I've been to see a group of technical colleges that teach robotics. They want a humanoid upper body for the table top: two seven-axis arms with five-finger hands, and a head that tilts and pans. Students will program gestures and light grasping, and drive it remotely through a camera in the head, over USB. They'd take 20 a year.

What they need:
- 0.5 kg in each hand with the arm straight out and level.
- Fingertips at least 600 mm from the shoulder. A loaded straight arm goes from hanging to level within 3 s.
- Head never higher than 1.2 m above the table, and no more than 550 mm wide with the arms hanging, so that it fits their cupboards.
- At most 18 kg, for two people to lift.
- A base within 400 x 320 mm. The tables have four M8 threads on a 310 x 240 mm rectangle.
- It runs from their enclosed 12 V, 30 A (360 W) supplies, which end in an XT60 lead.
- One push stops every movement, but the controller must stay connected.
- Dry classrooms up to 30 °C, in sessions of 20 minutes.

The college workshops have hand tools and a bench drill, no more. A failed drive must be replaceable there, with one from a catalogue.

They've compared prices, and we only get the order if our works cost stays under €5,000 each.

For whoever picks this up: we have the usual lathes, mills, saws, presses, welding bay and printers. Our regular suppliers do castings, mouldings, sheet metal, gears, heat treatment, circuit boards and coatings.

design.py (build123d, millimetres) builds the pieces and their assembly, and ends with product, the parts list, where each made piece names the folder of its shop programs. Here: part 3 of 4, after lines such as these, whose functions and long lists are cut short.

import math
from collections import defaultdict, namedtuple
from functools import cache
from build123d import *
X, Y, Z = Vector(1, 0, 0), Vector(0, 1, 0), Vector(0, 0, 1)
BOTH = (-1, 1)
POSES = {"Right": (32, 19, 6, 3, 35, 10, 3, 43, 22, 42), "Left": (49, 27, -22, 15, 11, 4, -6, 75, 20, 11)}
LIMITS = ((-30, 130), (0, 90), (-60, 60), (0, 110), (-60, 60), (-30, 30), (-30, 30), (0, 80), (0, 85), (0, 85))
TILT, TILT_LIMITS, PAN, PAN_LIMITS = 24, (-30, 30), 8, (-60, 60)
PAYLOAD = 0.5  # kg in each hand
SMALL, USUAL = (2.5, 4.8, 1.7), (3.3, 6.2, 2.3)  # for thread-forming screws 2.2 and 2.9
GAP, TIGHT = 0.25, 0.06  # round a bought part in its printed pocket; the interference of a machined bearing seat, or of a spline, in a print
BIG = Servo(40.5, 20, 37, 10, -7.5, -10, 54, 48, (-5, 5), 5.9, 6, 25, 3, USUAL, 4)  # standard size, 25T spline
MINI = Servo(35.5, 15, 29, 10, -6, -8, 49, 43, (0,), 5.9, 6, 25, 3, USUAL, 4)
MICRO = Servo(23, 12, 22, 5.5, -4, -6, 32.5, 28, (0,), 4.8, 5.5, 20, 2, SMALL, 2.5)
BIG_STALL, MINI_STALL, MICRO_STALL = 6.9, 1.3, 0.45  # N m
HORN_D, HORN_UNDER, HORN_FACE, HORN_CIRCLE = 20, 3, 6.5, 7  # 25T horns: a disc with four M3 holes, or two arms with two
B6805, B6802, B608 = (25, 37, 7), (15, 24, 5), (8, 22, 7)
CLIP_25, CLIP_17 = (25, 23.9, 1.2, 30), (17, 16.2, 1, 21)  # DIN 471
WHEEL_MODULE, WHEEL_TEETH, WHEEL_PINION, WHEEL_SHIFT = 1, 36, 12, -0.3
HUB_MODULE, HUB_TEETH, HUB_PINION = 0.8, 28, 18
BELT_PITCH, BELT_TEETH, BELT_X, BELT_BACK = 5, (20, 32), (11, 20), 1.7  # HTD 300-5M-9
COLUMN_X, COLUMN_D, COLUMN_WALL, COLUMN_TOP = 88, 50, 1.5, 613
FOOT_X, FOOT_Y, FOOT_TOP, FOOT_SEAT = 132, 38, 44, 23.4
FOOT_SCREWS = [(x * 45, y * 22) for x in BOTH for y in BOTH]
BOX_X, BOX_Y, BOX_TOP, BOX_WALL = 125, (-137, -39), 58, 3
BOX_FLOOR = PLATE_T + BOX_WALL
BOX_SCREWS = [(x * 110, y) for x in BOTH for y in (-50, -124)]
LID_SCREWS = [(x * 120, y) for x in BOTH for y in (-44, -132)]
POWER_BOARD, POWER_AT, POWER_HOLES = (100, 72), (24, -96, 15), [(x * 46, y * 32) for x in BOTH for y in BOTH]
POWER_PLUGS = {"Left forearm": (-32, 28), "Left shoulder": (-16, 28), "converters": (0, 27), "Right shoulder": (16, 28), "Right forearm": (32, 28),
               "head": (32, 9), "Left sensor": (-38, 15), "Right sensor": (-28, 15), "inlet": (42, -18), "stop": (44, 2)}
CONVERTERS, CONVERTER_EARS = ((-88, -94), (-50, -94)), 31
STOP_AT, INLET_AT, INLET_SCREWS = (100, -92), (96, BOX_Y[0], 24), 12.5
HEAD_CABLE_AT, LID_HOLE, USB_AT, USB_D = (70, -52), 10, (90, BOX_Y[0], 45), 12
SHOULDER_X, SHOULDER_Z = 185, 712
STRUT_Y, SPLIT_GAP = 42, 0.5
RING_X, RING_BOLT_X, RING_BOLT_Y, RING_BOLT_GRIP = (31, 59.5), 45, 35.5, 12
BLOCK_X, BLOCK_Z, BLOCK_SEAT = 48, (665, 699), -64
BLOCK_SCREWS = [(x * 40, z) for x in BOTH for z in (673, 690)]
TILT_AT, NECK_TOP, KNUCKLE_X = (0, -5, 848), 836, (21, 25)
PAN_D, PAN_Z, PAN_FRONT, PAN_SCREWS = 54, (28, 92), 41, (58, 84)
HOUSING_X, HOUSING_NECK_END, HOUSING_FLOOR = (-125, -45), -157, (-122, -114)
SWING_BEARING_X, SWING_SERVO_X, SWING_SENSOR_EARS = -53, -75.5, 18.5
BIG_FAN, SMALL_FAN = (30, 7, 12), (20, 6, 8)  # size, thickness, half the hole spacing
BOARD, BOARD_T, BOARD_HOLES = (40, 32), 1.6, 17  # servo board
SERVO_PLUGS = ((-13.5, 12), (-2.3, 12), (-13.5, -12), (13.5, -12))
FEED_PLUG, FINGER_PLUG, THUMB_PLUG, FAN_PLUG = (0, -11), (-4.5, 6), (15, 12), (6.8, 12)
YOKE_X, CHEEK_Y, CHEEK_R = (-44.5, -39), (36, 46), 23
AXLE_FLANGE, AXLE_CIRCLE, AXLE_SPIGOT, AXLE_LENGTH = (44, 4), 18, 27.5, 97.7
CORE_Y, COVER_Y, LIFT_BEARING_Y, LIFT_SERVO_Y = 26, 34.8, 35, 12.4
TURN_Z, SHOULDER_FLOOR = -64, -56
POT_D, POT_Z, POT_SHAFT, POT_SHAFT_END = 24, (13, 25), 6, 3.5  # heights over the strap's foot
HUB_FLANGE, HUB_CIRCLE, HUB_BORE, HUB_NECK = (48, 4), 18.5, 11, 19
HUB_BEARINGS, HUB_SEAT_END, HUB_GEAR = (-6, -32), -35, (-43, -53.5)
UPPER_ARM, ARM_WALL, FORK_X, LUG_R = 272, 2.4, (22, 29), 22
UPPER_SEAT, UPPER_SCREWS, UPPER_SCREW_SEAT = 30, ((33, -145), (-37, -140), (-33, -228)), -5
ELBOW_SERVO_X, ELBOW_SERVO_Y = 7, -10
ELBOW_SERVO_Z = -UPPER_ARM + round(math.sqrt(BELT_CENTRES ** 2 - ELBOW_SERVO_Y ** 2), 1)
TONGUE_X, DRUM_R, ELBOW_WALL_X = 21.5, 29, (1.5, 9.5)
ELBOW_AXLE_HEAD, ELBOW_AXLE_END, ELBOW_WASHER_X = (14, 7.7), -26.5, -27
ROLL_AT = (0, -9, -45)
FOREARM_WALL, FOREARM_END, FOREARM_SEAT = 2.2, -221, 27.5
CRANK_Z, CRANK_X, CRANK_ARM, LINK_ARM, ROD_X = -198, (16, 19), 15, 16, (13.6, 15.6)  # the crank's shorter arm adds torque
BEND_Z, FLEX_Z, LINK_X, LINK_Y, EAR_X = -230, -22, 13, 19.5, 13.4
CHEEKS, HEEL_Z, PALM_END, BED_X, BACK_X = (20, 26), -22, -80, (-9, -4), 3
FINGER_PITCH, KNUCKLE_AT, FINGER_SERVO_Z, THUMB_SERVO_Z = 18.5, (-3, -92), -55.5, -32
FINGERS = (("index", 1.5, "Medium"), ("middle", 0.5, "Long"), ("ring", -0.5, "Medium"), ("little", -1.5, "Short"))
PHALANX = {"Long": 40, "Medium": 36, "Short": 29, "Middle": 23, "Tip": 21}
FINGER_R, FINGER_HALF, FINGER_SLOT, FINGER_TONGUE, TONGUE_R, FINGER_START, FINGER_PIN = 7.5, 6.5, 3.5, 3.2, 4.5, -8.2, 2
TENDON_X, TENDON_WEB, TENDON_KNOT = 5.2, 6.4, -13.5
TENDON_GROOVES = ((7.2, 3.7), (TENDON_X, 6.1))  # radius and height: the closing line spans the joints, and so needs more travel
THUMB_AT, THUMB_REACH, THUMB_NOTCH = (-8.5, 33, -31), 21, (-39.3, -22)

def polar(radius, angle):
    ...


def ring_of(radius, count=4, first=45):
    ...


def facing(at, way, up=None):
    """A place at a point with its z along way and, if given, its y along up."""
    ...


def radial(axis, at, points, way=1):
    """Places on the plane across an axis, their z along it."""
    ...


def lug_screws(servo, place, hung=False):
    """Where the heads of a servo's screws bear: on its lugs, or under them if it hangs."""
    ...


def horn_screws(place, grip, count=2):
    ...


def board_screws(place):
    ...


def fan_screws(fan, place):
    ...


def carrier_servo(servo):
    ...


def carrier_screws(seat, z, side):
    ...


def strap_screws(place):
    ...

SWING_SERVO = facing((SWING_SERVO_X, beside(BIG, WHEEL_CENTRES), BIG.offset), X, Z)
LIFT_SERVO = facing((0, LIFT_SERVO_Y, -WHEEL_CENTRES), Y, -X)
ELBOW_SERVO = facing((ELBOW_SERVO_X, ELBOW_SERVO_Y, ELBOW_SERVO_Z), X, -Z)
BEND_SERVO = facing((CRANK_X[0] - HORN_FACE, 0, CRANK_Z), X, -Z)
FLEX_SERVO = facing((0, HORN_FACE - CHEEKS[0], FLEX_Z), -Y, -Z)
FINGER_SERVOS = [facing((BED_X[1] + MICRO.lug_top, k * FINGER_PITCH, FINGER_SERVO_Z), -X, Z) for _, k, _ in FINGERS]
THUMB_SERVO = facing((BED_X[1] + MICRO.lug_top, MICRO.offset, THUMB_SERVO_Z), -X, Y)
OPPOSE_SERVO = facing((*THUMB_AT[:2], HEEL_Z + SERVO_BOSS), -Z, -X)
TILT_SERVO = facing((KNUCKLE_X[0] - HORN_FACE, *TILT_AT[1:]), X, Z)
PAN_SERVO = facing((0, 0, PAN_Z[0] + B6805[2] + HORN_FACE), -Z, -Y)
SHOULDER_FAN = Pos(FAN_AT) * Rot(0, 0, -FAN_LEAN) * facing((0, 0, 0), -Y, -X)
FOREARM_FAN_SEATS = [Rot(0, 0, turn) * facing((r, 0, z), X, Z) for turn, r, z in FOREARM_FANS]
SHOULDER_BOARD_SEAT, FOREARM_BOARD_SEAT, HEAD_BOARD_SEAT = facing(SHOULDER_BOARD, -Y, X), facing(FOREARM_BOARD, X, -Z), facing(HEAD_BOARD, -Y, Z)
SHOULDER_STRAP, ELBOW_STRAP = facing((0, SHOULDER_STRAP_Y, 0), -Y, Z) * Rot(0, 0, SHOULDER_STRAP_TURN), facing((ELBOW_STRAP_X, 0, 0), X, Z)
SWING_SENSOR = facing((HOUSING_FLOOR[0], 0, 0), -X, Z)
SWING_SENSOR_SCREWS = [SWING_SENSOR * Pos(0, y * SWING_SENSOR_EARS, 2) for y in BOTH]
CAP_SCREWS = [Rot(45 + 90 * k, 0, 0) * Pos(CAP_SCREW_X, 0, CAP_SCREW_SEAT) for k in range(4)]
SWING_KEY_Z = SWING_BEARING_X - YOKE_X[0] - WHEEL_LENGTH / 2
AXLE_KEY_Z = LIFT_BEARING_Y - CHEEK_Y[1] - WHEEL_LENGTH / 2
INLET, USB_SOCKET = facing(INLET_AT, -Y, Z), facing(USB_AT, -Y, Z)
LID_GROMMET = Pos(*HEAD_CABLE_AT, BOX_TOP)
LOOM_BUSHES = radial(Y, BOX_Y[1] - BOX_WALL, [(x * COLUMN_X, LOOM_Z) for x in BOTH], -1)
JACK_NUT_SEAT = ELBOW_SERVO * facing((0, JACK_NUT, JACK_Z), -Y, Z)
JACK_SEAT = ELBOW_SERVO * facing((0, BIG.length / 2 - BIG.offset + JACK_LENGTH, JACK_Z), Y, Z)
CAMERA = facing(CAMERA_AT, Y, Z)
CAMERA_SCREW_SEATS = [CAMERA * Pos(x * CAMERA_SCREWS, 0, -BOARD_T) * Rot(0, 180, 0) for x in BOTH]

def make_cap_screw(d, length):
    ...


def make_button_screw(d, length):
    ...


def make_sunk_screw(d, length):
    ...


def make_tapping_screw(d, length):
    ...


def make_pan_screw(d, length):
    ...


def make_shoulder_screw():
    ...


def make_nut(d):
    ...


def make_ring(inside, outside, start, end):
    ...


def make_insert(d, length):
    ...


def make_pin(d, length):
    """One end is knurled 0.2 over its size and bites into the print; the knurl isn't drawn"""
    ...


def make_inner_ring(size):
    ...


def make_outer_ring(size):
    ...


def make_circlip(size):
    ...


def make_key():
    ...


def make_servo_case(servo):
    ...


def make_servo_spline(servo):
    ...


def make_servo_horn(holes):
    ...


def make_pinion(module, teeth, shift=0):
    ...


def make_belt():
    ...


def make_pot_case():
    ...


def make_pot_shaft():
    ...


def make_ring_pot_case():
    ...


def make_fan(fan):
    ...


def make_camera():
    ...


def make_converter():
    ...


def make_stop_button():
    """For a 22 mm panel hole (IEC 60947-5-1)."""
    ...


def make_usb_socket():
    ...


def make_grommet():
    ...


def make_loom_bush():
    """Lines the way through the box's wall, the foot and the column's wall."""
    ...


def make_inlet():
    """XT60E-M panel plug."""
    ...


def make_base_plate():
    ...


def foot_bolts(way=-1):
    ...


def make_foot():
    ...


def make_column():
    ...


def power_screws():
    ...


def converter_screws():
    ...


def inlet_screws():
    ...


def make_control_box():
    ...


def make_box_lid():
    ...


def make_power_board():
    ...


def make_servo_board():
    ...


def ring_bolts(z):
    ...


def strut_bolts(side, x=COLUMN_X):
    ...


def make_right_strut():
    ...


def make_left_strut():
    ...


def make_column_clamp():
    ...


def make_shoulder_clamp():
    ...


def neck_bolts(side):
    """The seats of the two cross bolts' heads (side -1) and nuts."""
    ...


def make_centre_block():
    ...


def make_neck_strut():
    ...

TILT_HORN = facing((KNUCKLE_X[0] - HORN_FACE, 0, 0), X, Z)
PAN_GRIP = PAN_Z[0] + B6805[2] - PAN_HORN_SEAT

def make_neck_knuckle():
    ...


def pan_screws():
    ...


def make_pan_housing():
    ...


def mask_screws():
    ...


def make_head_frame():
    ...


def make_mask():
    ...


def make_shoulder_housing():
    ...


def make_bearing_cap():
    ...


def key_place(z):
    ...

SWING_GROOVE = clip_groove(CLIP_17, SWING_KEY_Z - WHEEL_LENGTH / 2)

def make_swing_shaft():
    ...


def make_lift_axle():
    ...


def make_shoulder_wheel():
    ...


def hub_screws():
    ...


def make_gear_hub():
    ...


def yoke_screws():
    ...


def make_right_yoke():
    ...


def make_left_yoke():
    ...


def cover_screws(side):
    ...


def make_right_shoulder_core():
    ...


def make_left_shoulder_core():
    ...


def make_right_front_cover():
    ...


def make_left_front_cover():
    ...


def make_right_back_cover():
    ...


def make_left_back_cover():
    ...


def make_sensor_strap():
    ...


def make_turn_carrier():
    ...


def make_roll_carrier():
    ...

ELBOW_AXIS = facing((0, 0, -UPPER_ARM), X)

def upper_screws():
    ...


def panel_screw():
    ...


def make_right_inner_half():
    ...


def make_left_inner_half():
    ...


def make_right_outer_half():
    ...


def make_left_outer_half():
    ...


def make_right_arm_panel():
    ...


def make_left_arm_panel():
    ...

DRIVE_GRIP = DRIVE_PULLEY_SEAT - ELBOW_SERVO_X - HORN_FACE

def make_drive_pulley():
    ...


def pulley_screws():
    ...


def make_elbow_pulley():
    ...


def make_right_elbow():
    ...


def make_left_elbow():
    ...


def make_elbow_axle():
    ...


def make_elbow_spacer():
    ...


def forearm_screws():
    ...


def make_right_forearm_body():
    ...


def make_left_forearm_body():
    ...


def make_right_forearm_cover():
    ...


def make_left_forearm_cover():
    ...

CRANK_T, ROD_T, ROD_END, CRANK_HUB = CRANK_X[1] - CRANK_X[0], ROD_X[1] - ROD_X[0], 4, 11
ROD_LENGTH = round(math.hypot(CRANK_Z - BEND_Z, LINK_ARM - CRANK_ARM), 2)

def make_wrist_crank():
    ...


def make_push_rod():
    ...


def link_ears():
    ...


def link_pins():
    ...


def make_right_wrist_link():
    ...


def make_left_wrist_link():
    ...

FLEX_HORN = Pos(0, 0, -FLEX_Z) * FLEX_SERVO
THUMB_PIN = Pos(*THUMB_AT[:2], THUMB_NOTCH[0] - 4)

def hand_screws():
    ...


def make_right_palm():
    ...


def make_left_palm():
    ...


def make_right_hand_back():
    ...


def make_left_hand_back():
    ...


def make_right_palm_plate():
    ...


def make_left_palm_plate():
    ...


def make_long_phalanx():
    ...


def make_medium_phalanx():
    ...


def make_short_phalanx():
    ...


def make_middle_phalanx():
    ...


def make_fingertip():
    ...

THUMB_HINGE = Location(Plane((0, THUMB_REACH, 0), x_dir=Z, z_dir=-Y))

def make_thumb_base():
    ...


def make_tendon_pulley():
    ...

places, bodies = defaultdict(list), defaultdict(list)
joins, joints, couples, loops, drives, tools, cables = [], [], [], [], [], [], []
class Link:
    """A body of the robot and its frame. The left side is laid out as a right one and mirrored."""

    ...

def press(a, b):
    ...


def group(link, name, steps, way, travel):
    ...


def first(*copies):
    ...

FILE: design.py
def bearing(size, shaft_link, housing_link, place, shaft=None, housing=None):
    """Both rings at a place in the housing's link; each is pressed on or into the piece named."""
    inner = Link(shaft_link.body, housing_link.frame, housing_link.side).put(f"Inner ring {size}", place)
    outer = housing_link.put(f"Outer ring {size}", place)
    for ring, seat in ((inner, shaft), (outer, housing)):
        if seat:
            press(ring, seat)
    return [inner, outer]


def servo(size, link, place, output_link, output, hung=False):
    """Case and output of a servo, and the steps that mount it."""
    spec = {"Big": BIG, "Mini": MINI, "Micro": MICRO}[size]
    pair = [link.put(f"{size} servo case", place), Link(output_link.body, output.frame, link.side).put(f"{size} servo {output.kind}")]
    screws = link.fit("Screw 2.9x9.5" if spec.hole is USUAL else "Screw 2.2x6.5", lug_screws(spec, place, hung), 45)
    return pair, [link.step(pair, Plane(place).z_dir * (-1 if hung else 1), 60), *screws]


Output = namedtuple("Output", "kind frame")


def drive(link, pair, peak, speed):
    """Servos are rated at half their stall torque; none has a brake."""
    drives.append({"joint": link.body, "by": pair, "rated": round(peak / 2, 2), "peak": round(peak, 2), "speed": speed, "brake": False})


def geared_servo(name, size, link, place, joint, wheel, wheel_frame, teeth, ratio_sign, speed, hung=False):
    """A servo whose pinion meshes with a wheel and so drives a joint: the steps that mount it."""
    wheel_teeth, pinion_teeth = teeth
    seen = (link.frame * place).inverse() * wheel_frame
    toward, tooth = (math.degrees(math.atan2(v.Y, v.X)) for v in (seen.position, Plane(seen).y_dir))
    phase = toward + 180 / pinion_teeth + (toward + 180 - tooth) * wheel_teeth / pinion_teeth - 90
    rotor = link.hinge(name + " pinion", place, Z, phase % 360)
    pair, steps = servo(size, link, place, rotor, Output("spline", rotor.frame), hung)
    pinion = rotor.put(f"Pinion {pinion_teeth}T")
    press(pinion, pair[1])  # a push fit on the spline, held by the screw
    couples.append({"follows": rotor.body, "drive": joint.body, "ratio": ratio_sign * wheel_teeth / pinion_teeth, "between": [pinion, wheel]})
    drive(joint, pair, {"Big": BIG_STALL, "Mini": MINI_STALL}[size] * wheel_teeth / pinion_teeth * 0.9, speed)
    pinion_steps = [rotor.step(pinion, Z, 20), *rotor.fit("Cap screw M3x8", [Pos(0, 0, BIG.spline_top + 3)])]
    if hung:
        return group(link, name + " drive", [first(*pair), *pinion_steps], -Z, 50) + steps[1:]
    return steps + pinion_steps


def joint_sensor(link, place, shaft_link, axle):
    """A potentiometer in its strap, its knurled shaft in the end of an axle."""
    strap, case = link.put("Sensor strap", place), link.put("Potentiometer case", place)
    shaft = Link(shaft_link.body, link.frame, link.side).put("Potentiometer shaft", place)
    joins.extend([[case, strap, "glue"], [shaft, axle, "press"]])
    out = Plane(place).z_dir
    return [link.step([case, shaft], out, 25), link.step(strap, out, 35), *link.fit("Screw 2.9x9.5", strap_screws(place), 35)]


def hub_joint(name, link, seat, host, angle, limits, carrier_piece, turn, size, speed):
    """A gear hub under a link, and the carrier with its servo that turns on it: the next link and the steps."""
    mount = link.moved(seat)
    steps = mount.fit("Insert M3x6", radial(Z, 0, ring_of(HUB_CIRCLE), -1), 15, host)
    hub = mount.put("Gear hub")
    steps += [mount.step(hub, -Z, 20), *mount.fit("Sunk screw M3x10", hub_screws(), 60)]
    child = link.hinge(name, seat, Z, angle, limits)
    frame = child.moved(Rot(0, 0, turn))
    holder = frame.put(carrier_piece)
    upper = bearing("6805", link, frame, Pos(0, 0, HUB_BEARINGS[0] - B6805[2]), hub, holder)
    lower = bearing("6805", link, frame, Pos(0, 0, HUB_BEARINGS[1]), hub, holder)
    steps += group(frame, name + " carrier", [first(holder), frame.step(upper, Z, 15), frame.step(lower, -Z, 45)], -Z, 60)
    clip = mount.put("Circlip 25", Pos(0, 0, HUB_BEARINGS[1]))
    joins.append([clip, hub, "snap"])
    steps.append(mount.step(clip, -Z, 45))
    spec = {"Big": BIG, "Mini": MINI}[size]
    steps += geared_servo(name, size, frame, carrier_servo(spec), child, hub, mount.frame, (HUB_TEETH, HUB_PINION), 1, speed, True)
    return child, steps


def digit(name, link, root, kind, curl, limits, hand, servo_place):
    """Three segments on their pins, and the servo that winds their two tendons."""
    segments, steps, parent, place = [], [], link, root
    for joint, piece, length in (("", kind + " phalanx", PHALANX[kind]), (" middle", "Middle phalanx", PHALANX["Middle"]), (" tip", "Fingertip", 0)):
        segment = parent.hinge(name + joint, place, Y, curl, limits)
        segment.copy = segment.put(piece)
        if segments:
            steps += [segment.step(segment.copy, -Z, 20), *parent.fit("Pin 2x12", [place * facing((0, -6, 0), Y)], 20, parent.copy)]
            # One pair of lines bends all three joints, which share the travel as what they grasp lets them
            couples.append({"follows": segment.body, "drive": segments[0].body, "ratio": 1, "cable": True})
        segments.append(segment)
        parent, place = segment, Pos(0, 0, -length)
    rotor = hand.hinge(name + " pulley", servo_place, -Z, 0, [len(segments) * (limit - curl) for limit in limits])
    pair, mounting = servo("Micro", hand, servo_place, rotor, Output("spline", rotor.frame), True)
    pulley = rotor.put("Tendon pulley")
    press(pulley, pair[1])
    mounting += [rotor.step(pulley, Z, 15), *rotor.fit("Pan screw M2x5", [Pos(0, 0, TENDON_WEB)], 15)]
    couples.append({"follows": rotor.body, "drive": segments[0].body, "ratio": len(segments), "cable": True})
    drive(segments[0], pair, 0.7 * MICRO_STALL, 85)
    lay_tendons(hand, rotor, link.moved(root), segments, kind)
    return group(segments[0], name, [first(segments[0].copy), *steps], -Z, 30), mounting


def lay_hand(forearm, pose):
    """The wrist link, the palm and its five digits: the link, the hand and the steps."""
    bend, flex, oppose, thumb_curl, curl = pose
    link = forearm.hinge("wrist bend", Pos(0, 0, BEND_Z), X, bend, LIMITS[5])
    hand = link.hinge("wrist flex", Pos(0, 0, FLEX_Z), Y, flex, LIMITS[6])
    block_copy, palm = link.put("wrist link"), hand.put("palm")
    pair, mounting = servo("Mini", link, FLEX_SERVO, hand, Output("horn", hand.frame * FLEX_HORN))
    drive(hand, pair, MINI_STALL, 90)
    link_steps = [first(block_copy), *link.fit("Insert M3x4", link_ears(), 10, block_copy), *link.fit("Pin 4x10", link_pins(), 15, block_copy), *mounting]
    steps = [first(palm), *group(link, "wrist", link_steps, Z, 40), *hand.fit("Cap screw M3x8", horn_screws(FLEX_HORN, 5)),
             *hand.fit("Pin 4x10", [facing((0, CHEEKS[1] - 10, 0), Y)], 35, palm)]
    base = hand.hinge("thumb opposition", Pos(THUMB_AT), Z, oppose, LIMITS[7])
    base_copy = base.put("Thumb base")
    pair, mounting = servo("Micro", hand, OPPOSE_SERVO, base, Output("spline", base.frame * Pos(THUMB_AT).inverse() * OPPOSE_SERVO), True)
    press(base_copy, pair[1])
    drive(base, pair, MICRO_STALL, 120)
    pin = hand.put("Pin 3x8", THUMB_PIN)
    press(pin, palm)
    steps += [base.step(base_copy, Y, 30), *mounting, {"put": [pin], "path": [[8.5 * v for v in hand.way(-Z)], [30 * v for v in hand.way(-X)]]}]
    thumb, mounting = digit("thumb", base, THUMB_HINGE, "Long", thumb_curl, LIMITS[8], hand, THUMB_SERVO)
    steps += [*mounting, *thumb, *base.fit("Pin 2x12", [THUMB_HINGE * facing((0, 6, 0), -Y)], 20, base_copy)]
    for (name, k, kind), place in zip(FINGERS, FINGER_SERVOS):
        finger, mounting = digit(name, hand, Pos(KNUCKLE_AT[0], k * FINGER_PITCH, KNUCKLE_AT[1]), kind, curl, LIMITS[9], hand, place)
        steps += mounting + finger
    steps += hand.fit("Pin 2x68", [facing((KNUCKLE_AT[0], 34, KNUCKLE_AT[1]), -Y)], 80, palm)
    plate = hand.put("palm plate")
    steps += [hand.step(hand.put("hand back"), X, 30), {"put": [plate], "path": [[12 * v for v in hand.way(-X)], [40 * v for v in hand.way(-Y)]]},
              *hand.fit("Screw 2.9x25", hand_screws(), 30)]
    tools.append({"on": palm, "at": hand.at((-30, 0, -70)), "payload_kg": PAYLOAD})
    return link, hand, steps


def lay_forearm(forearm, pose):
    """The forearm's shells and the wrist's side drive, on the roll carrier."""
    link, hand, hand_steps = lay_hand(forearm, pose)
    ear_y, ear_z = polar(LINK_ARM, pose[0])
    turn = math.degrees(math.asin(ear_z / CRANK_ARM))  # the crank turns a little further than the wrist, and the rod leans
    lean = math.degrees(math.asin((ear_y - polar(CRANK_ARM, turn)[0]) / ROD_LENGTH))
    crank = forearm.hinge("wrist crank", Pos(0, 0, CRANK_Z), X, turn)
    pair, mounting = servo("Mini", forearm, BEND_SERVO, crank, Output("horn", crank.frame * Pos(0, 0, -CRANK_Z) * BEND_SERVO))
    drive(link, pair, MINI_STALL * LINK_ARM / CRANK_ARM, 90)
    steps = group(forearm, "forearm body", [first(forearm.put("forearm body")), *mounting, *servo_board(forearm, FOREARM_BOARD_SEAT)], -X, 45)
    steps += forearm.fit("Screw 2.9x13", carrier_screws(FOREARM_SEAT, ROLL_AT[2], -1), 25) + group(forearm, "hand", hand_steps, X, 45)
    crank_face = facing((CRANK_X[0], 0, 0), X, Z)
    linkage = [first(crank.put("Wrist crank", crank_face))]
    push = crank.hinge("push rod", Pos(0, CRANK_ARM, 0), X, lean - turn)  # only one: with unequal arms a second would jam
    linkage += [push.step(push.put("Push rod", facing((ROD_X[0], 0, 0), X, -Z)), -X, 10), *crank.fit("Shoulder screw", [facing((CRANK_X[0], CRANK_ARM, 0), -X)], 15)]
    loops.append({"between": [push.body, link.body], "at": link.at((sum(ROD_X) / 2, LINK_ARM, 0)), "axis": link.axis(X)})
    steps += group(forearm, "linkage", linkage, X, 25)
    steps += crank.fit("Button screw M3x6", [crank_face * Pos(x, y, CRANK_T) for x, y in ring_of(HORN_CIRCLE, 2, 0)], 15) + link.fit("Shoulder screw", link_ears(), 15)
    cover = [first(forearm.put("forearm cover"))]
    for seat in FOREARM_FAN_SEATS:
        cover += forearm.fit("Fan 20", [seat], 20) + forearm.fit("Screw 2.2x13", fan_screws(SMALL_FAN, seat)[::3], 20)
    steps += group(forearm, "forearm cover", cover, X, 45)
    steps += forearm.fit("Screw 2.9x13", carrier_screws(FOREARM_SEAT, ROLL_AT[2], 1) + forearm_screws(), 35)
    return link, hand, steps


def servo_board(link, seat):
    return link.fit("Servo board", [seat], 30) + link.fit("Screw 2.2x6.5", board_screws(seat), 30)


def lay_elbow(upper, pose):
    """The upper arm's shells, the belt drive and the elbow with the roll joint under it."""
    elbow = upper.hinge("elbow", Pos(0, 0, -UPPER_ARM), X, pose[0], LIMITS[3])
    rotor = upper.hinge("elbow pulley", ELBOW_SERVO, Z)
    pair, mounting = servo("Big", upper, ELBOW_SERVO, rotor, Output("horn", rotor.frame))
    small = rotor.put("Drive pulley")
    nut = {"put": [upper.put("Nut M4", JACK_NUT_SEAT)], "path": [[10 * v for v in upper.way(Z)], [40 * v for v in upper.way(X)]]}
    inner = [first(upper.put("inner half")), nut, *mounting, *upper.fit("Cap screw M4x12", [JACK_SEAT], 20), rotor.step(small, Z, 20), *rotor.fit("Button screw M3x8", horn_screws(Pos(), DRIVE_GRIP, 4), 20)]
    steps = group(upper, "inner half", inner, -X, 70) + upper.fit("Screw 2.9x16", carrier_screws(UPPER_SEAT, TURN_Z, -1), 30)
    axis = facing((0, 0, 0), X, Z)
    piece, large = elbow.put("elbow"), elbow.put("Elbow pulley", axis)
    near = bearing("608", upper, elbow, axis * Pos(0, 0, -TONGUE_X), None, piece)
    far = bearing("608", upper, elbow, axis * Pos(0, 0, TONGUE_X - B608[2]), None, large)
    forearm, roll_steps = hub_joint("forearm roll", elbow, Pos(ROLL_AT), piece, pose[1], LIMITS[4], "Roll carrier", 90, "Mini", 120)
    elbow_steps = [first(piece), elbow.step(near, -X, 25), elbow.step(large, Y, 65), *elbow.fit("Screw 2.9x13", [axis * p for p in pulley_screws()]),
                   elbow.step(upper.put("Elbow spacer", ELBOW_AXIS), X, 50), elbow.step(far, X, 25), *roll_steps]
    belt = upper.put("Belt", facing(ELBOW_AXIS.position, X, (0, ELBOW_SERVO_Y, ELBOW_SERVO_Z + UPPER_ARM)))
    # The belt is laid round the elbow's pulley before that slides in, and hooked over the servo's while the elbow is still loose
    steps += group(elbow, "elbow", elbow_steps, X, 70) + [{"put": [belt], "in_place": "wound"}]
    couples.append({"follows": rotor.body, "drive": elbow.body, "between": [small, large], "belt": belt})
    drive(elbow, pair, BIG_STALL * BELT_TEETH[1] / BELT_TEETH[0] * 0.9, 60)
    panel = upper.put("arm panel")
    panel_steps = [first(panel), *upper.fit("Insert M3x4", [seat * Pos(0, 0, -2.5) for seat in panel_screw()], 15, panel)]
    outer = [first(upper.put("outer half")), *group(upper, "panel", panel_steps, X, 25), *upper.fit("Button screw M3x6", panel_screw(), 30)]
    steps += group(upper, "outer half", outer, X, 50)
    steps += upper.fit("Screw 2.9x16", carrier_screws(UPPER_SEAT, TURN_Z, 1), 30) + upper.fit("Screw 2.9x13", upper_screws(), 45)
    axle, washer = upper.put("Elbow axle", ELBOW_AXIS), facing((ELBOW_WASHER_X, 0, -UPPER_ARM), -X)
    steps += [upper.step(axle, X, 70), *upper.fit("Washer M5", [washer], 10), *upper.fit("Button screw M5x10", [washer * Pos(0, 0, 1)], 20)]
    return elbow, forearm, steps + joint_sensor(elbow, ELBOW_STRAP, upper, axle)


def lay_arm(side):
    pose = POSES[side]
    mount = Link("frame", Pos(SHOULDER_X, 0, SHOULDER_Z), side)
    yoke = mount.hinge("shoulder swing", Pos(), X, pose[0], LIMITS[0])
    housing, cap = mount.put("Shoulder housing"), mount.put("Bearing cap")
    flange, wheel_place = facing((YOKE_X[0], 0, 0), X, Z), facing((SWING_BEARING_X, 0, 0), X, Z)
    shaft, key, wheel = yoke.put("Swing shaft", flange), yoke.put("Key", flange * key_place(SWING_KEY_Z)), yoke.put("Shoulder wheel", wheel_place)
    clip = yoke.put("Circlip 17", flange * Pos(0, 0, SWING_GROOVE[1]))
    joins.append([clip, shaft, "snap"])
    outer = bearing("6805", yoke, mount, wheel_place * Pos(0, 0, -B6805[2]), wheel, cap)
    inner = bearing("6802", yoke, mount, facing((HOUSING_FLOOR[1], 0, 0), -X), shaft, housing)
    shaft_steps = [first(shaft), yoke.step(key, Z, 20), mount.step(cap, -X, 90), mount.step(outer, -X, 90), mount.step(wheel, -X, 90), mount.step(clip, -X, 70),
                   *servo_board(mount, SHOULDER_BOARD_SEAT)]
    steps = [first(housing), mount.step(inner, X, 90)]
    steps += geared_servo("swing", "Big", mount, SWING_SERVO, yoke, wheel, yoke.frame * wheel_place, (WHEEL_TEETH, WHEEL_PINION), -1, 45)
    steps += group(mount, "swing shaft", shaft_steps, X, 100) + mount.fit("Screw 2.9x9.5", CAP_SCREWS, 20)
    sensor = [mount.put("Ring potentiometer case", SWING_SENSOR), Link(yoke.body, mount.frame, side).put("Ring potentiometer rotor", SWING_SENSOR)]
    press(sensor[1], shaft)
    steps += [mount.step(sensor, -X, 45), *mount.fit("Screw 2.2x6.5", SWING_SENSOR_SCREWS, 45)]
    steps += mount.fit("Fan 30", [SHOULDER_FAN], 20) + mount.fit("Screw 2.2x13", fan_screws(BIG_FAN, SHOULDER_FAN), 25)
    fork = yoke.put("yoke")
    steps += group(yoke, "yoke", [first(fork), *yoke.fit("Insert M3x6", radial(Y, CHEEK_Y[1], ring_of(AXLE_CIRCLE)), 15, fork)], X, 20)
    steps += yoke.fit("Sunk screw M4x10", yoke_screws(), 70)

    head = yoke.hinge("shoulder lift", Pos(), -Y, pose[1], LIMITS[1])
    core, front, back = head.put("shoulder core"), head.put("front cover"), head.put("back cover")
    flange, wheel_place = facing((0, CHEEK_Y[1], 0), Y, Z), facing((0, LIFT_BEARING_Y, 0), Y, Z)
    axle, key, wheel = yoke.put("Lift axle", flange), yoke.put("Key", flange * key_place(AXLE_KEY_Z)), yoke.put("Shoulder wheel", wheel_place)
    head_steps = [first(core), *geared_servo("lift", "Big", head, LIFT_SERVO, head, wheel, yoke.frame * wheel_place, (WHEEL_TEETH, WHEEL_PINION), -1, 45)]
    rings = bearing("6805", yoke, head, wheel_place * Pos(0, 0, -B6805[2]), wheel, front)
    head_steps += group(head, "front cover", [first(front), head.step(rings, Y, 20), head.step(wheel, -Y, 20)], Y, 30)
    rings = bearing("6802", yoke, head, facing((0, -LIFT_BEARING_Y, 0), Y), axle, back)
    head_steps += group(head, "back cover", [first(back), head.step(rings, -Y, 20)], -Y, 20) + head.fit("Screw 2.9x13", cover_screws(1) + cover_screws(-1))
    upper, turn_steps = hub_joint("arm turn", head, Pos(0, 0, TURN_Z), core, pose[2], LIMITS[2], "Turn carrier", 0, "Big", 60)
    steps += group(head, "shoulder", head_steps + turn_steps, -Z, 100) + group(yoke, "axle", [first(axle), yoke.step(key, Z, 25)], Y, 110)
    steps += yoke.fit("Button screw M3x10", radial(Y, CHEEK_Y[1] + AXLE_FLANGE[1], ring_of(AXLE_CIRCLE)), 20) + joint_sensor(head, SHOULDER_STRAP, yoke, axle)

    upper = upper.moved(Pos(0, 0, -TURN_Z))
    elbow, forearm, elbow_steps = lay_elbow(upper, pose[3:5])
    forearm = forearm.moved(Pos(0, 0, -ROLL_AT[2]))
    link, hand, forearm_steps = lay_forearm(forearm, pose[5:])
    wire_arm(mount, yoke, head, upper, elbow, forearm, link, hand)
    return group(mount, "arm", steps + elbow_steps + forearm_steps, Z, 120)


def lay_side(side, foot):
    """Column, strut and arm of one side."""
    frame = Link("frame", side=side)
    column, strut = frame.put("Column", Pos(COLUMN_X, 0)), frame.put("strut")
    clamp = frame.put("Column clamp", Pos(COLUMN_X, 0))
    joins.extend([[column, foot, "clamp"], [column, strut, "clamp"], [column, clamp, "clamp"]])
    inserts = frame.fit("Insert M4x8", ring_bolts(SHOULDER_Z - SPLIT_GAP), 15, strut) + frame.fit("Insert M5x10", radial(Y, -STRUT_Y, BLOCK_SCREWS[2:], -1), 15, strut)
    strut_steps = [first(strut), *inserts, *frame.fit("Nut M4", strut_bolts(-1), 60), frame.step(clamp, X, 20), *frame.fit("Cap screw M4x20", strut_bolts(1), 45)]
    stand = [frame.step(column, Z, 60), *group(frame, "strut", strut_steps, Z, 100)]
    arm = lay_arm(side) + [frame.step(frame.put("Shoulder clamp"), Z, 50), *frame.fit("Cap screw M4x20", ring_bolts(SHOULDER_Z + RING_BOLT_GRIP), 45)]
    return stand, arm


def lay_head(frame):
    """Centre block, neck and head."""
    knuckle = frame.hinge("neck tilt", Pos(TILT_AT), -X, TILT, TILT_LIMITS)
    head = knuckle.hinge("neck pan", Pos(), Z, PAN, PAN_LIMITS)
    fork, housing = knuckle.put("Neck knuckle"), head.put("Pan housing")
    rings = bearing("6805", knuckle, head, Pos(0, 0, PAN_Z[0]), fork, housing)
    pair, mounting = servo("Mini", head, PAN_SERVO, knuckle, Output("horn", knuckle.frame * PAN_SERVO), True)
    drive(head, pair, MINI_STALL, 90)
    head_steps = [first(housing), head.step(rings, -Z, 20), *mounting, head.step(fork, -Z, 20), *knuckle.fit("Cap screw M3x12", horn_screws(PAN_SERVO, PAN_GRIP), 45),
                  head.step(head.put("Head frame"), Y, 70), *head.fit("Screw 2.9x9.5", pan_screws()), *servo_board(head, HEAD_BOARD_SEAT)]
    face = [first(head.put("Mask")), head.step(head.put("Camera", CAMERA), -Y, 110), *head.fit("Screw 2.2x6.5", CAMERA_SCREW_SEATS, 100)]
    head_steps += group(head, "face", face, Y, 70) + head.fit("Screw 2.9x13", mask_screws(), 20)
    pair, mounting = servo("Mini", frame, TILT_SERVO, knuckle, Output("horn", knuckle.frame * TILT_HORN))
    drive(knuckle, pair, MINI_STALL, 90)
    steps = [first(frame.put("Neck strut")), *mounting, frame.step(frame.put("Centre block"), -Z, 50), *frame.fit("Nut M5", neck_bolts(1), 30)]
    tail, leg = neck_bolts(-1)
    steps += frame.fit("Cap screw M5x70", [tail], 90) + frame.fit("Cap screw M5x35", [leg], 50) + group(knuckle, "head", head_steps, Z, 40)
    steps += knuckle.fit("Button screw M3x6", horn_screws(TILT_HORN, 3), 15) + knuckle.fit("Pin 4x8", [facing((8 - KNUCKLE_X[1], 0, 0), -X)], 15, fork)
    wire_head(frame, knuckle, head)
    return group(frame, "neck", steps, -Y, 100) + frame.fit("Cap screw M5x30", radial(Y, BLOCK_SEAT, BLOCK_SCREWS, -1), 50)

def lay_out():
    """The whole robot: the order in which it goes together. Every screw that runs in metal gets medium thread locker."""
    frame = Link("frame")
    plate, foot = frame.put("Base plate"), frame.put("Foot")
    steps = [first(plate), frame.step(foot, Z, 20), *frame.fit("Washer M6", radial(Z, FOOT_SEAT, FOOT_SCREWS)),
             *frame.fit("Cap screw M6x25", radial(Z, FOOT_SEAT + 1.6, FOOT_SCREWS), 50)]
    (right_stand, right_arm), (left_stand, left_arm) = lay_side("Right", foot), lay_side("Left", foot)
    steps += right_stand + left_stand + frame.fit("Nut M5", foot_bolts(1), 30) + frame.fit("Cap screw M5x40", foot_bolts(), 65)
    box, lid = frame.put("Control box"), frame.put("Box lid")
    fittings = frame.fit("Inlet", [INLET], 25) + frame.fit("Screw 2.9x9.5", inlet_screws()) + frame.fit("USB socket", [USB_SOCKET], 25)
    fittings.append(frame.step(frame.put("USB socket nut", USB_SOCKET * Pos(0, 0, -BOX_WALL)), Y, 25))
    steps += group(frame, "box", [first(box), *fittings], Z, 20) + frame.fit("Loom bush", LOOM_BUSHES, 25, foot)
    steps += frame.fit("Button screw M4x8", radial(Z, BOX_FLOOR, BOX_SCREWS), 60) + frame.fit("Power board", [Pos(POWER_AT)], 60)
    steps += frame.fit("Converter", [Pos(x, y, POWER_AT[2]) for x, y in CONVERTERS], 60) + frame.fit("Screw 2.9x9.5", power_screws() + converter_screws(), 55)
    stop = frame.put("Stop button", Pos(*STOP_AT, BOX_TOP + BOX_WALL))
    nut = frame.put("Stop button nut", Pos(*STOP_AT, BOX_TOP))
    grommet = frame.put("Grommet", LID_GROMMET)
    joins.append([grommet, lid, "snap"])
    steps += group(frame, "lid", [first(lid), frame.step(stop, Z, 45), frame.step(nut, -Z, 40), frame.step(grommet, Z, 10)], Z, 50)
    steps += frame.fit("Screw 2.9x13", radial(Z, BOX_TOP + BOX_WALL, LID_SCREWS), 20)
    wire_box(frame)
    return steps + right_arm + left_arm + lay_head(frame)


# ---------------------------------------------------------------- cables

SLEEVE, RED_WIRE, WHITE_WIRE, ORANGE_WIRE, LINE = "black rubber", "#d8232a plastic", "white plastic", "#f07818 plastic", "#d9d9d2 plastic"
CORES, BIG_LEAD, MINI_LEAD, MICRO_LEAD = (ORANGE_WIRE, RED_WIRE, SLEEVE), 2.6, 1.9, 1.5  # pulse, plus and ground; over all three
CONVERTER_CORES, CONVERTER_LEAD = (RED_WIRE, SLEEVE, WHITE_WIRE), 5.2  # 12 V in, ground and 6 V out, 1.5 mm2 each
BASE = Link("frame")


def cable(d, finish, *runs):
    """A smooth cable through runs of (link, points ...). It leaves a first place along its z, and enters any later one against it.
    With three finishes it is three cores that lie together within d."""
    stops = [(link, point) for link, *points in runs for point in points]
    spots = [Vector(link.at(point.position if isinstance(point, Location) else point)) for link, point in stops]
    through, aside = [], X + Y / 2 + Z / 4
    for k, (link, point) in enumerate(stops):
        if isinstance(point, Location):
            way = Vector(link.way(Plane(point).z_dir)) * (-1 if k else 1)
        else:
            way = sum((leg / leg.length ** 2 for leg in (b - a for a, b in zip(spots[max(k - 1, 0):k + 1], spots[max(k, 1):k + 2]))), Vector())
        way = way.normalized()
        aside = way.cross(aside).cross(way).normalized()
        through.append((link.body, spots[k], way, aside))
    cores = [(d, finish, 0, 0)] if isinstance(finish, str) else [(round(0.46 * d, 1), colour, *at) for colour, at in zip(finish, ring_of(0.27 * d, 3))]
    for size, colour, u, v in cores:
        cables.append({"d": size, "finish": colour, "through": [[body, [round(c, 2) for c in spot + aside * u + way.cross(aside) * v], [round(c, 3) for c in way]]
                                                                for body, spot, way, aside in through]})


def socket(spec, place, flank):
    """Where a servo's lead leaves its case."""
    return place * facing((flank * spec.width / 2, 0, 4 - spec.height), X * flank)


def plug(seat, at):
    return seat * Pos(*at, BOARD_T)


def terminal(seat):
    return seat * facing((FEED_PLUG[0], FEED_PLUG[1] - 3, BOARD_T + 4), -Y)


def power_plug(name):
    return plug(Pos(POWER_AT), POWER_PLUGS[name])


def fan_leads(link, fan, seat, way, board):
    for x, finish in zip(BOTH, (RED_WIRE, SLEEVE)):
        cable(1, finish, (link, seat * facing((x * 0.6, fan[0] / 2 - 1, 0), -Z), way, plug(board, FAN_PLUG) * Pos(x, 0)))


def riser(x, y, way=1):
    """The straight run inside a column, up or down."""
    return [facing((x, y, z), Z * -way) for z in (100, 560)[::way]]


def in_shaft(y, z):
    """The straight run through a swing shaft."""
    return [facing((x, y, z), -X) for x in (-127, -45)]


def pot_tag(strap, x=0):
    return strap * facing((x, POT_D / 2 + 4, POT_Z[0] + 6), Y)


def lay_tendons(hand, rotor, root, segments, kind):
    """A closing line on the palm's side of the pins and an opening line behind them, wound opposite ways on one pulley and tied
    taut through the fingertip. Their turn and a half on the pulley isn't drawn"""
    for side, (r, height) in zip(BOTH, TENDON_GROOVES):
        x = side * TENDON_X
        if root.body == hand.body:
            way_in = [(rotor, facing((side * r, 0, height), -Y)), (root, (side - 9, 0, 15), (3 * side - 3, 0, 7.5), *[(4, 0, 3.5)] * (side > 0))]
        else:
            way_in = [(rotor, facing((-side * r, 0, height), Y)), (hand.moved(Pos(THUMB_AT)), (-3.5, -10, 2 * side)), (root, facing((2 * side, 0, 18), Z), (x, 0, 6.5))]
        ends = (6.5 - PHALANX[kind], 6.5 - PHALANX["Middle"], TENDON_KNOT)
        runs = [(segment, *(facing((x, 0, z), Z) for z in (0, FINGER_START, end)[side < 0:])) for segment, end in zip(segments, ends)]
        cable(0.6, LINE, *way_in, *runs)


def wire_arm(mount, yoke, head, upper, elbow, forearm, link, hand):
    side, board = Link("frame", side=mount.side), SHOULDER_BOARD_SEAT
    shoulder_feed, forearm_feed, sensor = (power_plug(f"{side.side} {name}") for name in ("shoulder", "forearm", "sensor"))
    if side.flip > 0:
        feeds = ((43, -73, 38), (63, -77, 50), (81, -66, 46)), ((56, -75, 35), (72, -86, 48), (94, -77, 42))
        sensor_way = (-4, -80, 40), (23, -77, 54), (78, -83, 50), (90, -62, 38)
        outside, third = ((162, -66, 688), (160, -72, 662), (167, -70, 616), (171, -70, 560), (144, -66, 579), (104, -63, 642)), ORANGE_WIRE
    else:
        feeds = ((4, -70, 44), (-8, -75, 51), (-69, -68, 48)), ((-7, -66, 29), (-22, -64, 53), (-70, -64, 39))
        sensor_way = (-14, -80, 34), (-30, -82, 44), (-82, -76, 44), (-90, -58, 38)
        outside, third = ((160, -58, 666), (158, -60, 646), (143, -60, 642), (122, -62, 658), (98, -64, 672), (88, -65, 652)), SLEEVE
    cable(5, SLEEVE, (BASE, shoulder_feed, *feeds[0]),
          (side, (86, -37, 32), (86, -24, 32), (85, -6, 51), *riser(85, -4), (83, -4, 609), (61, -6, 631), (45, -2, 660), (41, -10, 692)),
          (mount, (-133, -20, -3), (-123, -22, 0), terminal(board)))
    cable(4.5, SLEEVE, (BASE, forearm_feed, *feeds[1]),
          (side, (90, -42, 30), (91, -27, 32), (88, 1, 52), *riser(90, 3), (90, 3, 616), (62, 3, 634), (43, 4, 662), (41, 6, 694)),
          (mount, (-140, 3, -9), in_shaft(0, -2.5)[0]), (yoke, in_shaft(0, -2.5)[1]),
          (head, (-28, 1, -7), (-24, 1, -35), (-7, -1, -49)), (upper, (-1, 1, -80), (-1, 1, -117), (0, -20, -148), (-2, -26, -184), (-8, -26, -227)),
          (elbow, (-6, -18, -8), (-3, -12, -30), (0, -9, -47)), (forearm, (0, 0, -60), (-2, 0, -99), (-2, 0, -115), terminal(FOREARM_BOARD_SEAT)))
    for k, finish in ((-1, RED_WIRE), (0, third), (1, WHITE_WIRE)):
        cable(1.5, finish, (head, pot_tag(SHOULDER_STRAP, 4 * k)), (side.moved(Pos(k, 0, k)), *outside, (84, -40, 644), (84, -17, 644)),
              (side.moved(Pos(1.5 * k, 0)), (82, -4, 643), (85, -10, 608), *riser(90, -12, -1), (95, -9, 47), (87, -24, 36), (90, -41, 35)),
              (BASE.moved(Pos(1.5 * k, 0)), *sensor_way[::-1], sensor))
    swing, lift, turn, bend = (plug(board, at) for at in SERVO_PLUGS)
    cable(BIG_LEAD, CORES, (mount, swing, (-84, -33, 20), (-96, -25, 31), (-101, -5, 22), socket(BIG, SWING_SERVO, -1)))
    cable(BIG_LEAD, CORES, (mount, lift, (-85, -32, 3), (-111, -25, 5), (-118, -23, 4), (-137, -20, 3), (-139, -9, 2), in_shaft(-3, 1.5)[0]), (yoke, in_shaft(-3, 1.5)[1]),
          (head, (-31, -5, -6), (-21, -9, -39), (-9, -16, -45), socket(BIG, LIFT_SERVO, 1)))
    cable(BIG_LEAD, CORES, (mount, turn, (-106, -28, 12), (-120, -24, 6), (-139, -14, 11), (-140, -6, 8), in_shaft(0, 3.2)[0]), (yoke, in_shaft(0, 3.2)[1]),
          (head, (-18, 8, -1), (-21, 7, -37), (0, 2, -54)), (upper, (3, 0, -81), (3, 2, -114), (5, -8, -138)),
          (upper.moved(Pos(0, 0, TURN_Z)), socket(BIG, carrier_servo(BIG), 1)))
    cable(BIG_LEAD, CORES, (mount, bend, (-107, -30, -10), (-116, -26, -3), (-124, -21, -4), (-139, -8, -3), in_shaft(3, 1.5)[0]), (yoke, in_shaft(3, 1.5)[1]),
          (head, (-21, 7, -10), (-21, -6, -37), (1, -3, -59)), (upper, (-1, -3, -79), (-2, -3, -117), (-10, -22, -147), (-18, -34, -172), socket(BIG, ELBOW_SERVO, 1)))
    fan_leads(mount, BIG_FAN, SHOULDER_FAN, (-91, -32, -1), board)
    cable(MICRO_LEAD, CORES, (mount, SWING_SENSOR * facing((14, 0, 3), X), (-116, -21, -7), (-110, -15, -12), (-106, 2, -16), socket(BIG, SWING_SERVO * Pos(0, -24), -1)))
    cable(MICRO_LEAD, (SLEEVE,) * 3, (elbow, pot_tag(ELBOW_STRAP), (46, -8, 24), (44, -26, 10), (37, -36, 1), (24, -35, 2), (6, -39, 1), (-4, -28, 0), (-1, -15, 4)),
          (upper, (-9, -21, -251), (-13, -23, -224), (-17, -35, -204), socket(BIG, ELBOW_SERVO * Pos(0, 3), 1)))

    board = FOREARM_BOARD_SEAT
    roll, oppose, bend, flex = (plug(board, at) for at in SERVO_PLUGS)
    cable(MINI_LEAD, CORES, (forearm, roll, (2, 13, -150), (2, 8, -134)), (forearm.moved(Pos(0, 0, ROLL_AT[2]) * Rot(0, 0, 90)), socket(MINI, carrier_servo(MINI), 1)))
    cable(MINI_LEAD, CORES, (forearm, bend, (-1, 10, -139), (-3, 12, -168), (-13, 17, -189), socket(MINI, BEND_SERVO, -1)))
    cable(MINI_LEAD, CORES, (forearm, flex, (1, -16, -152), (5, 2, -163), (4, 16, -188), (-5, 15, -210)), (link, (-8, 14, 14), (-16, 12, 1), socket(MINI, FLEX_SERVO, 1)))
    for seat, between in zip(FOREARM_FAN_SEATS, ((4, -2, -146), (7, -14, -110))):
        fan_leads(forearm, SMALL_FAN, seat, between, board)
    ways = ((9, -12, -41), (9, 22, -42)), ((9, -14, -40), (9, 4, -42)), ((7, -18, -38), (10, -11, -43)), ((3, -23, -38), (8, -26, -42))
    ends = [(*way, place * facing((0, MICRO.length / 2 - MICRO.offset, 4 - MICRO.height), Y)) for way, place in zip(ways, FINGER_SERVOS)]
    ends += [((5, -16, -43), socket(MICRO, THUMB_SERVO, -1)), ((4, -16, -41), (9, 20, -41), (9, 29, -32), (12, 26, -20), socket(MICRO, OPPOSE_SERVO * Pos(0, -12), 1))]
    starts = [plug(board, FINGER_PLUG) * Pos(4.5 * k, 0) for _, k, _ in FINGERS] + [plug(board, THUMB_PLUG), oppose]
    for k, (start, end) in enumerate(zip(starts, ends)):
        strand = Pos(MICRO_LEAD * (k % 2 - 0.5), MICRO_LEAD * (1 - k // 2))
        cable(MICRO_LEAD, CORES, (forearm, start), (forearm.moved(strand), (5, -3, -155), (-1, -14, -179), (-10, -15, -202)),
              (link.moved(strand), (-11, -10, 2), (-11, -10, -16)), (hand.moved(strand), (-12, -13, -22), (-12, -20, -30), (-1, -22, -36)), (hand, *end))


def wire_head(frame, knuckle, head):
    board = HEAD_BOARD_SEAT
    pan, _, tilt, _ = (plug(board, at) for at in SERVO_PLUGS)
    over = (1, -3, 93), (4, -21, 98), (5, -38, 57)
    down = ((2, -44, 838), (0, -32, 789), (0, -43, 732), (0, -58, 708), (2, -84, 694), (15, -73, 648), (35, -87, 585), (50, -96, 530), (60, -95, 333), (68, -60, 120),
            LID_GROMMET * Pos(0, 0, 8), LID_GROMMET * Pos(0, 0, -2))
    cable(3.5, SLEEVE, (head, terminal(board), (2, 8, 94), *over), (frame.moved(Pos(-1.1, 0)), *down), (frame, (66, -58, 42), power_plug("head")))
    cable(2.2, SLEEVE, (head, CAMERA * facing((0, -8, -6), -Z), (16, 80, 160), (24, 43, 145), (19, 16, 113)), (head.moved(Pos(2.9, 0)), *over),
          (frame.moved(Pos(1.8, 0)), *down), (frame, (73, -64, 44), (81, -96, 46), USB_SOCKET * facing((0, 0, -18), -Z)))
    cable(MINI_LEAD, CORES, (head, tilt, (-24, 10, 129), (-37, 34, 145), (-40, 24, 119), (-36, 16, 76), (-40, 27, 56), (-28, 22, 17)),
          (frame, (-16, 18, 853), socket(MINI, TILT_SERVO, 1)))
    cable(MINI_LEAD, CORES, (head, pan, (-30, 13, 141), (-37, 36, 153), (-28, 34, 174), (-13, 14, 182), (-11, 10, 141), (-5, 3, 102), (-18, 0, 77), socket(MINI, PAN_SERVO, -1)))


def wire_box(frame):
    for x, finish in ((-3.6, RED_WIRE), (3.6, SLEEVE)):
        cable(3.5, finish, (frame.moved(Pos(x, 0)), INLET * facing((0, 0, -16), -Z), (95, -108, 31), (85, -105, 42), (70, -110, 40), power_plug("inlet")))
    for y, finish in ((-3, RED_WIRE), (3, SLEEVE)):
        cable(1.5, finish, (frame.moved(Pos(0, y / 2)), facing((STOP_AT[0] - 10, STOP_AT[1], BOX_TOP - 26), -X), (76, -93, 30), power_plug("stop")))
    ways = ((-78, -99, 51), (-35, -94, 46), (13, -77, 42)), ((-39, -107, 51), (-6, -102, 48), (22, -82, 42))
    for (x, y), way, shift in zip(CONVERTERS, ways, BOTH):
        cable(CONVERTER_LEAD, CONVERTER_CORES, (frame, Pos(x, y - 10, POWER_AT[2] + 20), *way, power_plug("converters") * Pos(3 * shift, 0)))


# ---------------------------------------------------------------- the product

BLACK, RED = "#26262a plastic", "#d0141e plastic"
BIG_SERVO = "servo, standard size, brushless, steel gears, 12 V 4 A, 6.9 N m stall, multi-turn, with an input for a joint's sensor"
MINI_SERVO = "mini servo, metal gears, 6 V 2 A, 1.3 N m, 270 degrees"
MICRO_SERVO = "micro servo, metal gears, 6 V 0.8 A, 0.45 N m, 270 degrees"
POTENTIOMETER = "potentiometer 24 mm, 5 kohm, split knurled 6 mm shaft"
PINION_STEEL = "alloy steel 42CrMo4"
RING_POTENTIOMETER = "hollow-shaft potentiometer, 5 kohm, 15 mm bore"


def made(name, material, finish):
    return {name: {"folder": name.lower().replace(" ", "_"), "material": material, "finish": finish}}


def unit(name, finish, grams, threads=(), **more):
    return {"bought": name, "finish": finish, "grams": grams, **({"threads": threads} if threads else {}), **more}


def thread(male, d, pitch, start, end, at=(0, 0)):
    return {"male": male, "d": d, "pitch": pitch, "from": [*at, start], "to": [*at, end]}


def spline_thread(spec):
    return [thread(False, spec.thread, {2: 0.4, 3: 0.5}[spec.thread], spec.spline_top, -1)]


def horn_threads(holes):
    return [thread(False, 3, 0.5, HORN_FACE, HORN_UNDER, at) for at in ring_of(HORN_CIRCLE, holes, 0)]


def copies(name, piece):
    return [piece.moved(place) for place in places[name]]


def gesture(side, *angles):
    names = ("shoulder swing", "shoulder lift", "arm turn", "elbow", "forearm roll", "wrist bend", "wrist flex", "thumb opposition", "thumb")
    move = {name: angle - drawn for name, angle, drawn in zip(names, angles, POSES[side])}
    move |= {name: angles[-1] - POSES[side][-1] for name, _, _ in FINGERS}
    return {f"{side.lower()} {name}": angle for name, angle in move.items()}


def look(tilt, pan):
    return {"neck tilt": tilt - TILT, "neck pan": pan - PAN}


if __name__ == "__main__":
    order = lay_out()
    assembly = Compound(children=[
        *copies("Base plate", make_base_plate()),  # Base plate
        *copies("Foot", make_foot()),  # Foot
        *copies("Column", make_column()),  # Column
        *copies("Control box", make_control_box()),  # Control box
        *copies("Box lid", make_box_lid()),  # Box lid
        *copies("Power board", make_power_board()),  # Power board
        *copies("Servo board", make_servo_board()),  # Servo board
        *copies("Column clamp", make_column_clamp()),  # Column clamp
        *copies("Shoulder clamp", make_shoulder_clamp()),  # Shoulder clamp
        *copies("Centre block", make_centre_block()),  # Centre block
        *copies("Neck strut", make_neck_strut()),  # Neck strut
        *copies("Neck knuckle", make_neck_knuckle()),  # Neck knuckle
        *copies("Pan housing", make_pan_housing()),  # Pan housing
        *copies("Head frame", make_head_frame()),  # Head frame
        *copies("Mask", make_mask()),  # Mask
        *copies("Shoulder housing", make_shoulder_housing()),  # Shoulder housing
        *copies("Bearing cap", make_bearing_cap()),  # Bearing cap
        *copies("Swing shaft", make_swing_shaft()),  # Swing shaft
        *copies("Lift axle", make_lift_axle()),  # Lift axle
        *copies("Shoulder wheel", make_shoulder_wheel()),  # Shoulder wheel
        *copies("Gear hub", make_gear_hub()),  # Gear hub
        *copies("Sensor strap", make_sensor_strap()),  # Sensor strap
        *copies("Turn carrier", make_turn_carrier()),  # Turn carrier
        *copies("Roll carrier", make_roll_carrier()),  # Roll carrier
        *copies("Drive pulley", make_drive_pulley()),  # Drive pulley
        *copies("Elbow pulley", make_elbow_pulley()),  # Elbow pulley
        *copies("Elbow axle", make_elbow_axle()),  # Elbow axle
        *copies("Elbow spacer", make_elbow_spacer()),  # Elbow spacer
        *copies("Wrist crank", make_wrist_crank()),  # Wrist crank
        *copies("Push rod", make_push_rod()),  # Push rod
        *copies("Long phalanx", make_long_phalanx()),  # Long phalanx
        *copies("Medium phalanx", make_medium_phalanx()),  # Medium phalanx
        *copies("Short phalanx", make_short_phalanx()),  # Short phalanx
        *copies("Middle phalanx", make_middle_phalanx()),  # Middle phalanx
        *copies("Fingertip", make_fingertip()),  # Fingertip
        *copies("Thumb base", make_thumb_base()),  # Thumb base
        *copies("Tendon pulley", make_tendon_pulley()),  # Tendon pulley
        *copies("Right strut", make_right_strut()),  # Right strut
        *copies("Left strut", make_left_strut()),  # Left strut
        *copies("Right yoke", make_right_yoke()),  # Right yoke
        *copies("Left yoke", make_left_yoke()),  # Left yoke
        *copies("Right shoulder core", make_right_shoulder_core()),  # Right shoulder core
        *copies("Left shoulder core", make_left_shoulder_core()),  # Left shoulder core
        *copies("Right front cover", make_right_front_cover()),  # Right front cover
        *copies("Left front cover", make_left_front_cover()),  # Left front cover
        *copies("Right back cover", make_right_back_cover()),  # Right back cover
        *copies("Left back cover", make_left_back_cover()),  # Left back cover
        *copies("Right inner half", make_right_inner_half()),  # Right inner half
        *copies("Left inner half", make_left_inner_half()),  # Left inner half
        *copies("Right outer half", make_right_outer_half()),  # Right outer half
        *copies("Left outer half", make_left_outer_half()),  # Left outer half
        *copies("Right arm panel", make_right_arm_panel()),  # Right arm panel
        *copies("Left arm panel", make_left_arm_panel()),  # Left arm panel
        *copies("Right elbow", make_right_elbow()),  # Right elbow
        *copies("Left elbow", make_left_elbow()),  # Left elbow
        *copies("Right forearm body", make_right_forearm_body()),  # Right forearm body
        *copies("Left forearm body", make_left_forearm_body()),  # Left forearm body
        *copies("Right forearm cover", make_right_forearm_cover()),  # Right forearm cover
        *copies("Left forearm cover", make_left_forearm_cover()),  # Left forearm cover
        *copies("Right wrist link", make_right_wrist_link()),  # Right wrist link
        *copies("Left wrist link", make_left_wrist_link()),  # Left wrist link
        *copies("Right palm", make_right_palm()),  # Right palm
        *copies("Left palm", make_left_palm()),  # Left palm
        *copies("Right hand back", make_right_hand_back()),  # Right hand back
        *copies("Left hand back", make_left_hand_back()),  # Left hand back
        *copies("Right palm plate", make_right_palm_plate()),  # Right palm plate
        *copies("Left palm plate", make_left_palm_plate()),  # Left palm plate
        *copies("Cap screw M3x8", make_cap_screw(3, 8)),  # Cap screw M3x8
        *copies("Cap screw M3x12", make_cap_screw(3, 12)),  # Cap screw M3x12
        *copies("Cap screw M4x12", make_cap_screw(4, 12)),  # Cap screw M4x12
        *copies("Cap screw M4x20", make_cap_screw(4, 20)),  # Cap screw M4x20
        *copies("Cap screw M5x30", make_cap_screw(5, 30)),  # Cap screw M5x30
        *copies("Cap screw M5x35", make_cap_screw(5, 35)),  # Cap screw M5x35
        *copies("Cap screw M5x40", make_cap_screw(5, 40)),  # Cap screw M5x40
        *copies("Cap screw M5x70", make_cap_screw(5, 70)),  # Cap screw M5x70
        *copies("Cap screw M6x25", make_cap_screw(6, 25)),  # Cap screw M6x25
        *copies("Button screw M3x6", make_button_screw(3, 6)),  # Button screw M3x6
        *copies("Button screw M3x8", make_button_screw(3, 8)),  # Button screw M3x8
        *copies("Button screw M3x10", make_button_screw(3, 10)),  # Button screw M3x10
        *copies("Button screw M4x8", make_button_screw(4, 8)),  # Button screw M4x8
        *copies("Button screw M5x10", make_button_screw(5, 10)),  # Button screw M5x10
        *copies("Sunk screw M3x10", make_sunk_screw(3, 10)),  # Sunk screw M3x10
        *copies("Sunk screw M4x10", make_sunk_screw(4, 10)),  # Sunk screw M4x10
        *copies("Pan screw M2x5", make_pan_screw(2, 5)),  # Pan screw M2x5
        *copies("Screw 2.2x6.5", make_tapping_screw(2.2, 6.5)),  # Screw 2.2x6.5
        *copies("Screw 2.2x13", make_tapping_screw(2.2, 13)),  # Screw 2.2x13
        *copies("Screw 2.9x9.5", make_tapping_screw(2.9, 9.5)),  # Screw 2.9x9.5
        *copies("Screw 2.9x13", make_tapping_screw(2.9, 13)),  # Screw 2.9x13
        *copies("Screw 2.9x16", make_tapping_screw(2.9, 16)),  # Screw 2.9x16
        *copies("Screw 2.9x25", make_tapping_screw(2.9, 25)),  # Screw 2.9x25
        *copies("Nut M4", make_nut(4)),  # Nut M4
        *copies("Nut M5", make_nut(5)),  # Nut M5
        *copies("Washer M5", make_ring(5.3, 10, 0, 1)),  # Washer M5
        *copies("Washer M6", make_ring(6.4, 12, 0, 1.6)),  # Washer M6
        *copies("Insert M3x4", make_insert(3, 4)),  # Insert M3x4
        *copies("Insert M3x6", make_insert(3, 6)),  # Insert M3x6
        *copies("Insert M4x8", make_insert(4, 8)),  # Insert M4x8
        *copies("Insert M5x10", make_insert(5, 10)),  # Insert M5x10
        *copies("Inner ring 6805", make_inner_ring(B6805)),  # Inner ring 6805
        *copies("Outer ring 6805", make_outer_ring(B6805)),  # Outer ring 6805
        *copies("Inner ring 6802", make_inner_ring(B6802)),  # Inner ring 6802
        *copies("Outer ring 6802", make_outer_ring(B6802)),  # Outer ring 6802
        *copies("Inner ring 608", make_inner_ring(B608)),  # Inner ring 608
        *copies("Outer ring 608", make_outer_ring(B608)),  # Outer ring 608
        *copies("Big servo case", make_servo_case(BIG)),  # Big servo case
        *copies("Big servo spline", make_servo_spline(BIG)),  # Big servo spline
        *copies("Big servo horn", make_servo_horn(4)),  # Big servo horn
        *copies("Mini servo case", make_servo_case(MINI)),  # Mini servo case
        *copies("Mini servo spline", make_servo_spline(MINI)),  # Mini servo spline
        *copies("Mini servo horn", make_servo_horn(2)),  # Mini servo horn
        *copies("Micro servo case", make_servo_case(MICRO)),  # Micro servo case
        *copies("Micro servo spline", make_servo_spline(MICRO)),  # Micro servo spline
        *copies("Pinion 12T", make_pinion(WHEEL_MODULE, WHEEL_PINION, -WHEEL_SHIFT)),  # Pinion 12T
        *copies("Pinion 18T", make_pinion(HUB_MODULE, HUB_PINION)),  # Pinion 18T
        *copies("Belt", make_belt()),  # Belt
        *copies("Pin 2x12", make_pin(2, 12)),  # Pin 2x12
        *copies("Pin 2x68", make_pin(2, 68)),  # Pin 2x68
        *copies("Pin 3x8", make_pin(3, 8)),  # Pin 3x8
        *copies("Pin 4x8", make_pin(4, 8)),  # Pin 4x8
        *copies("Pin 4x10", make_pin(4, 10)),  # Pin 4x10
        *copies("Key", make_key()),  # Key
        *copies("Circlip 25", make_circlip(CLIP_25)),  # Circlip 25
        *copies("Circlip 17", make_circlip(CLIP_17)),  # Circlip 17
        *copies("Shoulder screw", make_shoulder_screw()),  # Shoulder screw
        *copies("Potentiometer case", make_pot_case()),  # Potentiometer case
        *copies("Potentiometer shaft", make_pot_shaft()),  # Potentiometer shaft
        *copies("Ring potentiometer case", make_ring_pot_case()),  # Ring potentiometer case
        *copies("Ring potentiometer rotor", make_ring(B6802[0] - TIGHT, 19, 0, 6)),  # Ring potentiometer rotor
        *copies("Fan 30", make_fan(BIG_FAN)),  # Fan 30
        *copies("Fan 20", make_fan(SMALL_FAN)),  # Fan 20
        *copies("Camera", make_camera()),  # Camera
        *copies("Converter", make_converter()),  # Converter
        *copies("Stop button", make_stop_button()),  # Stop button
        *copies("Stop button nut", make_ring(22, 30, -5, 0)),  # Stop button nut
        *copies("USB socket", make_usb_socket()),  # USB socket
        *copies("USB socket nut", make_ring(USB_D, 17, -3, 0)),  # USB socket nut
        *copies("Grommet", make_grommet()),  # Grommet
        *copies("Loom bush", make_loom_bush()),  # Loom bush
        *copies("Inlet", make_inlet()),  # Inlet
    ])

    product = {
        "name": "Dual-arm humanoid torso",
        "yearly": 20,
        "pieces": {
            **made("Base plate", "mild steel S235", "black paint"),
            **made("Foot", "PETG", RED),
            **made("Column", "stainless steel 304", "chrome"),
            **made("Control box", "PETG", BLACK),
            **made("Box lid", "PETG", BLACK),
            **made("Power board", "FR4", "green plastic"),
            **made("Servo board", "FR4", "black plastic"),
            **made("Column clamp", "PETG", BLACK),
            **made("Shoulder clamp", "PETG", BLACK),
            **made("Centre block", "PETG", RED),
            **made("Neck strut", "PETG", BLACK),
            **made("Neck knuckle", "PETG", BLACK),
            **made("Pan housing", "PETG", BLACK),
            **made("Head frame", "PETG", BLACK),
            **made("Mask", "PETG", BLACK),
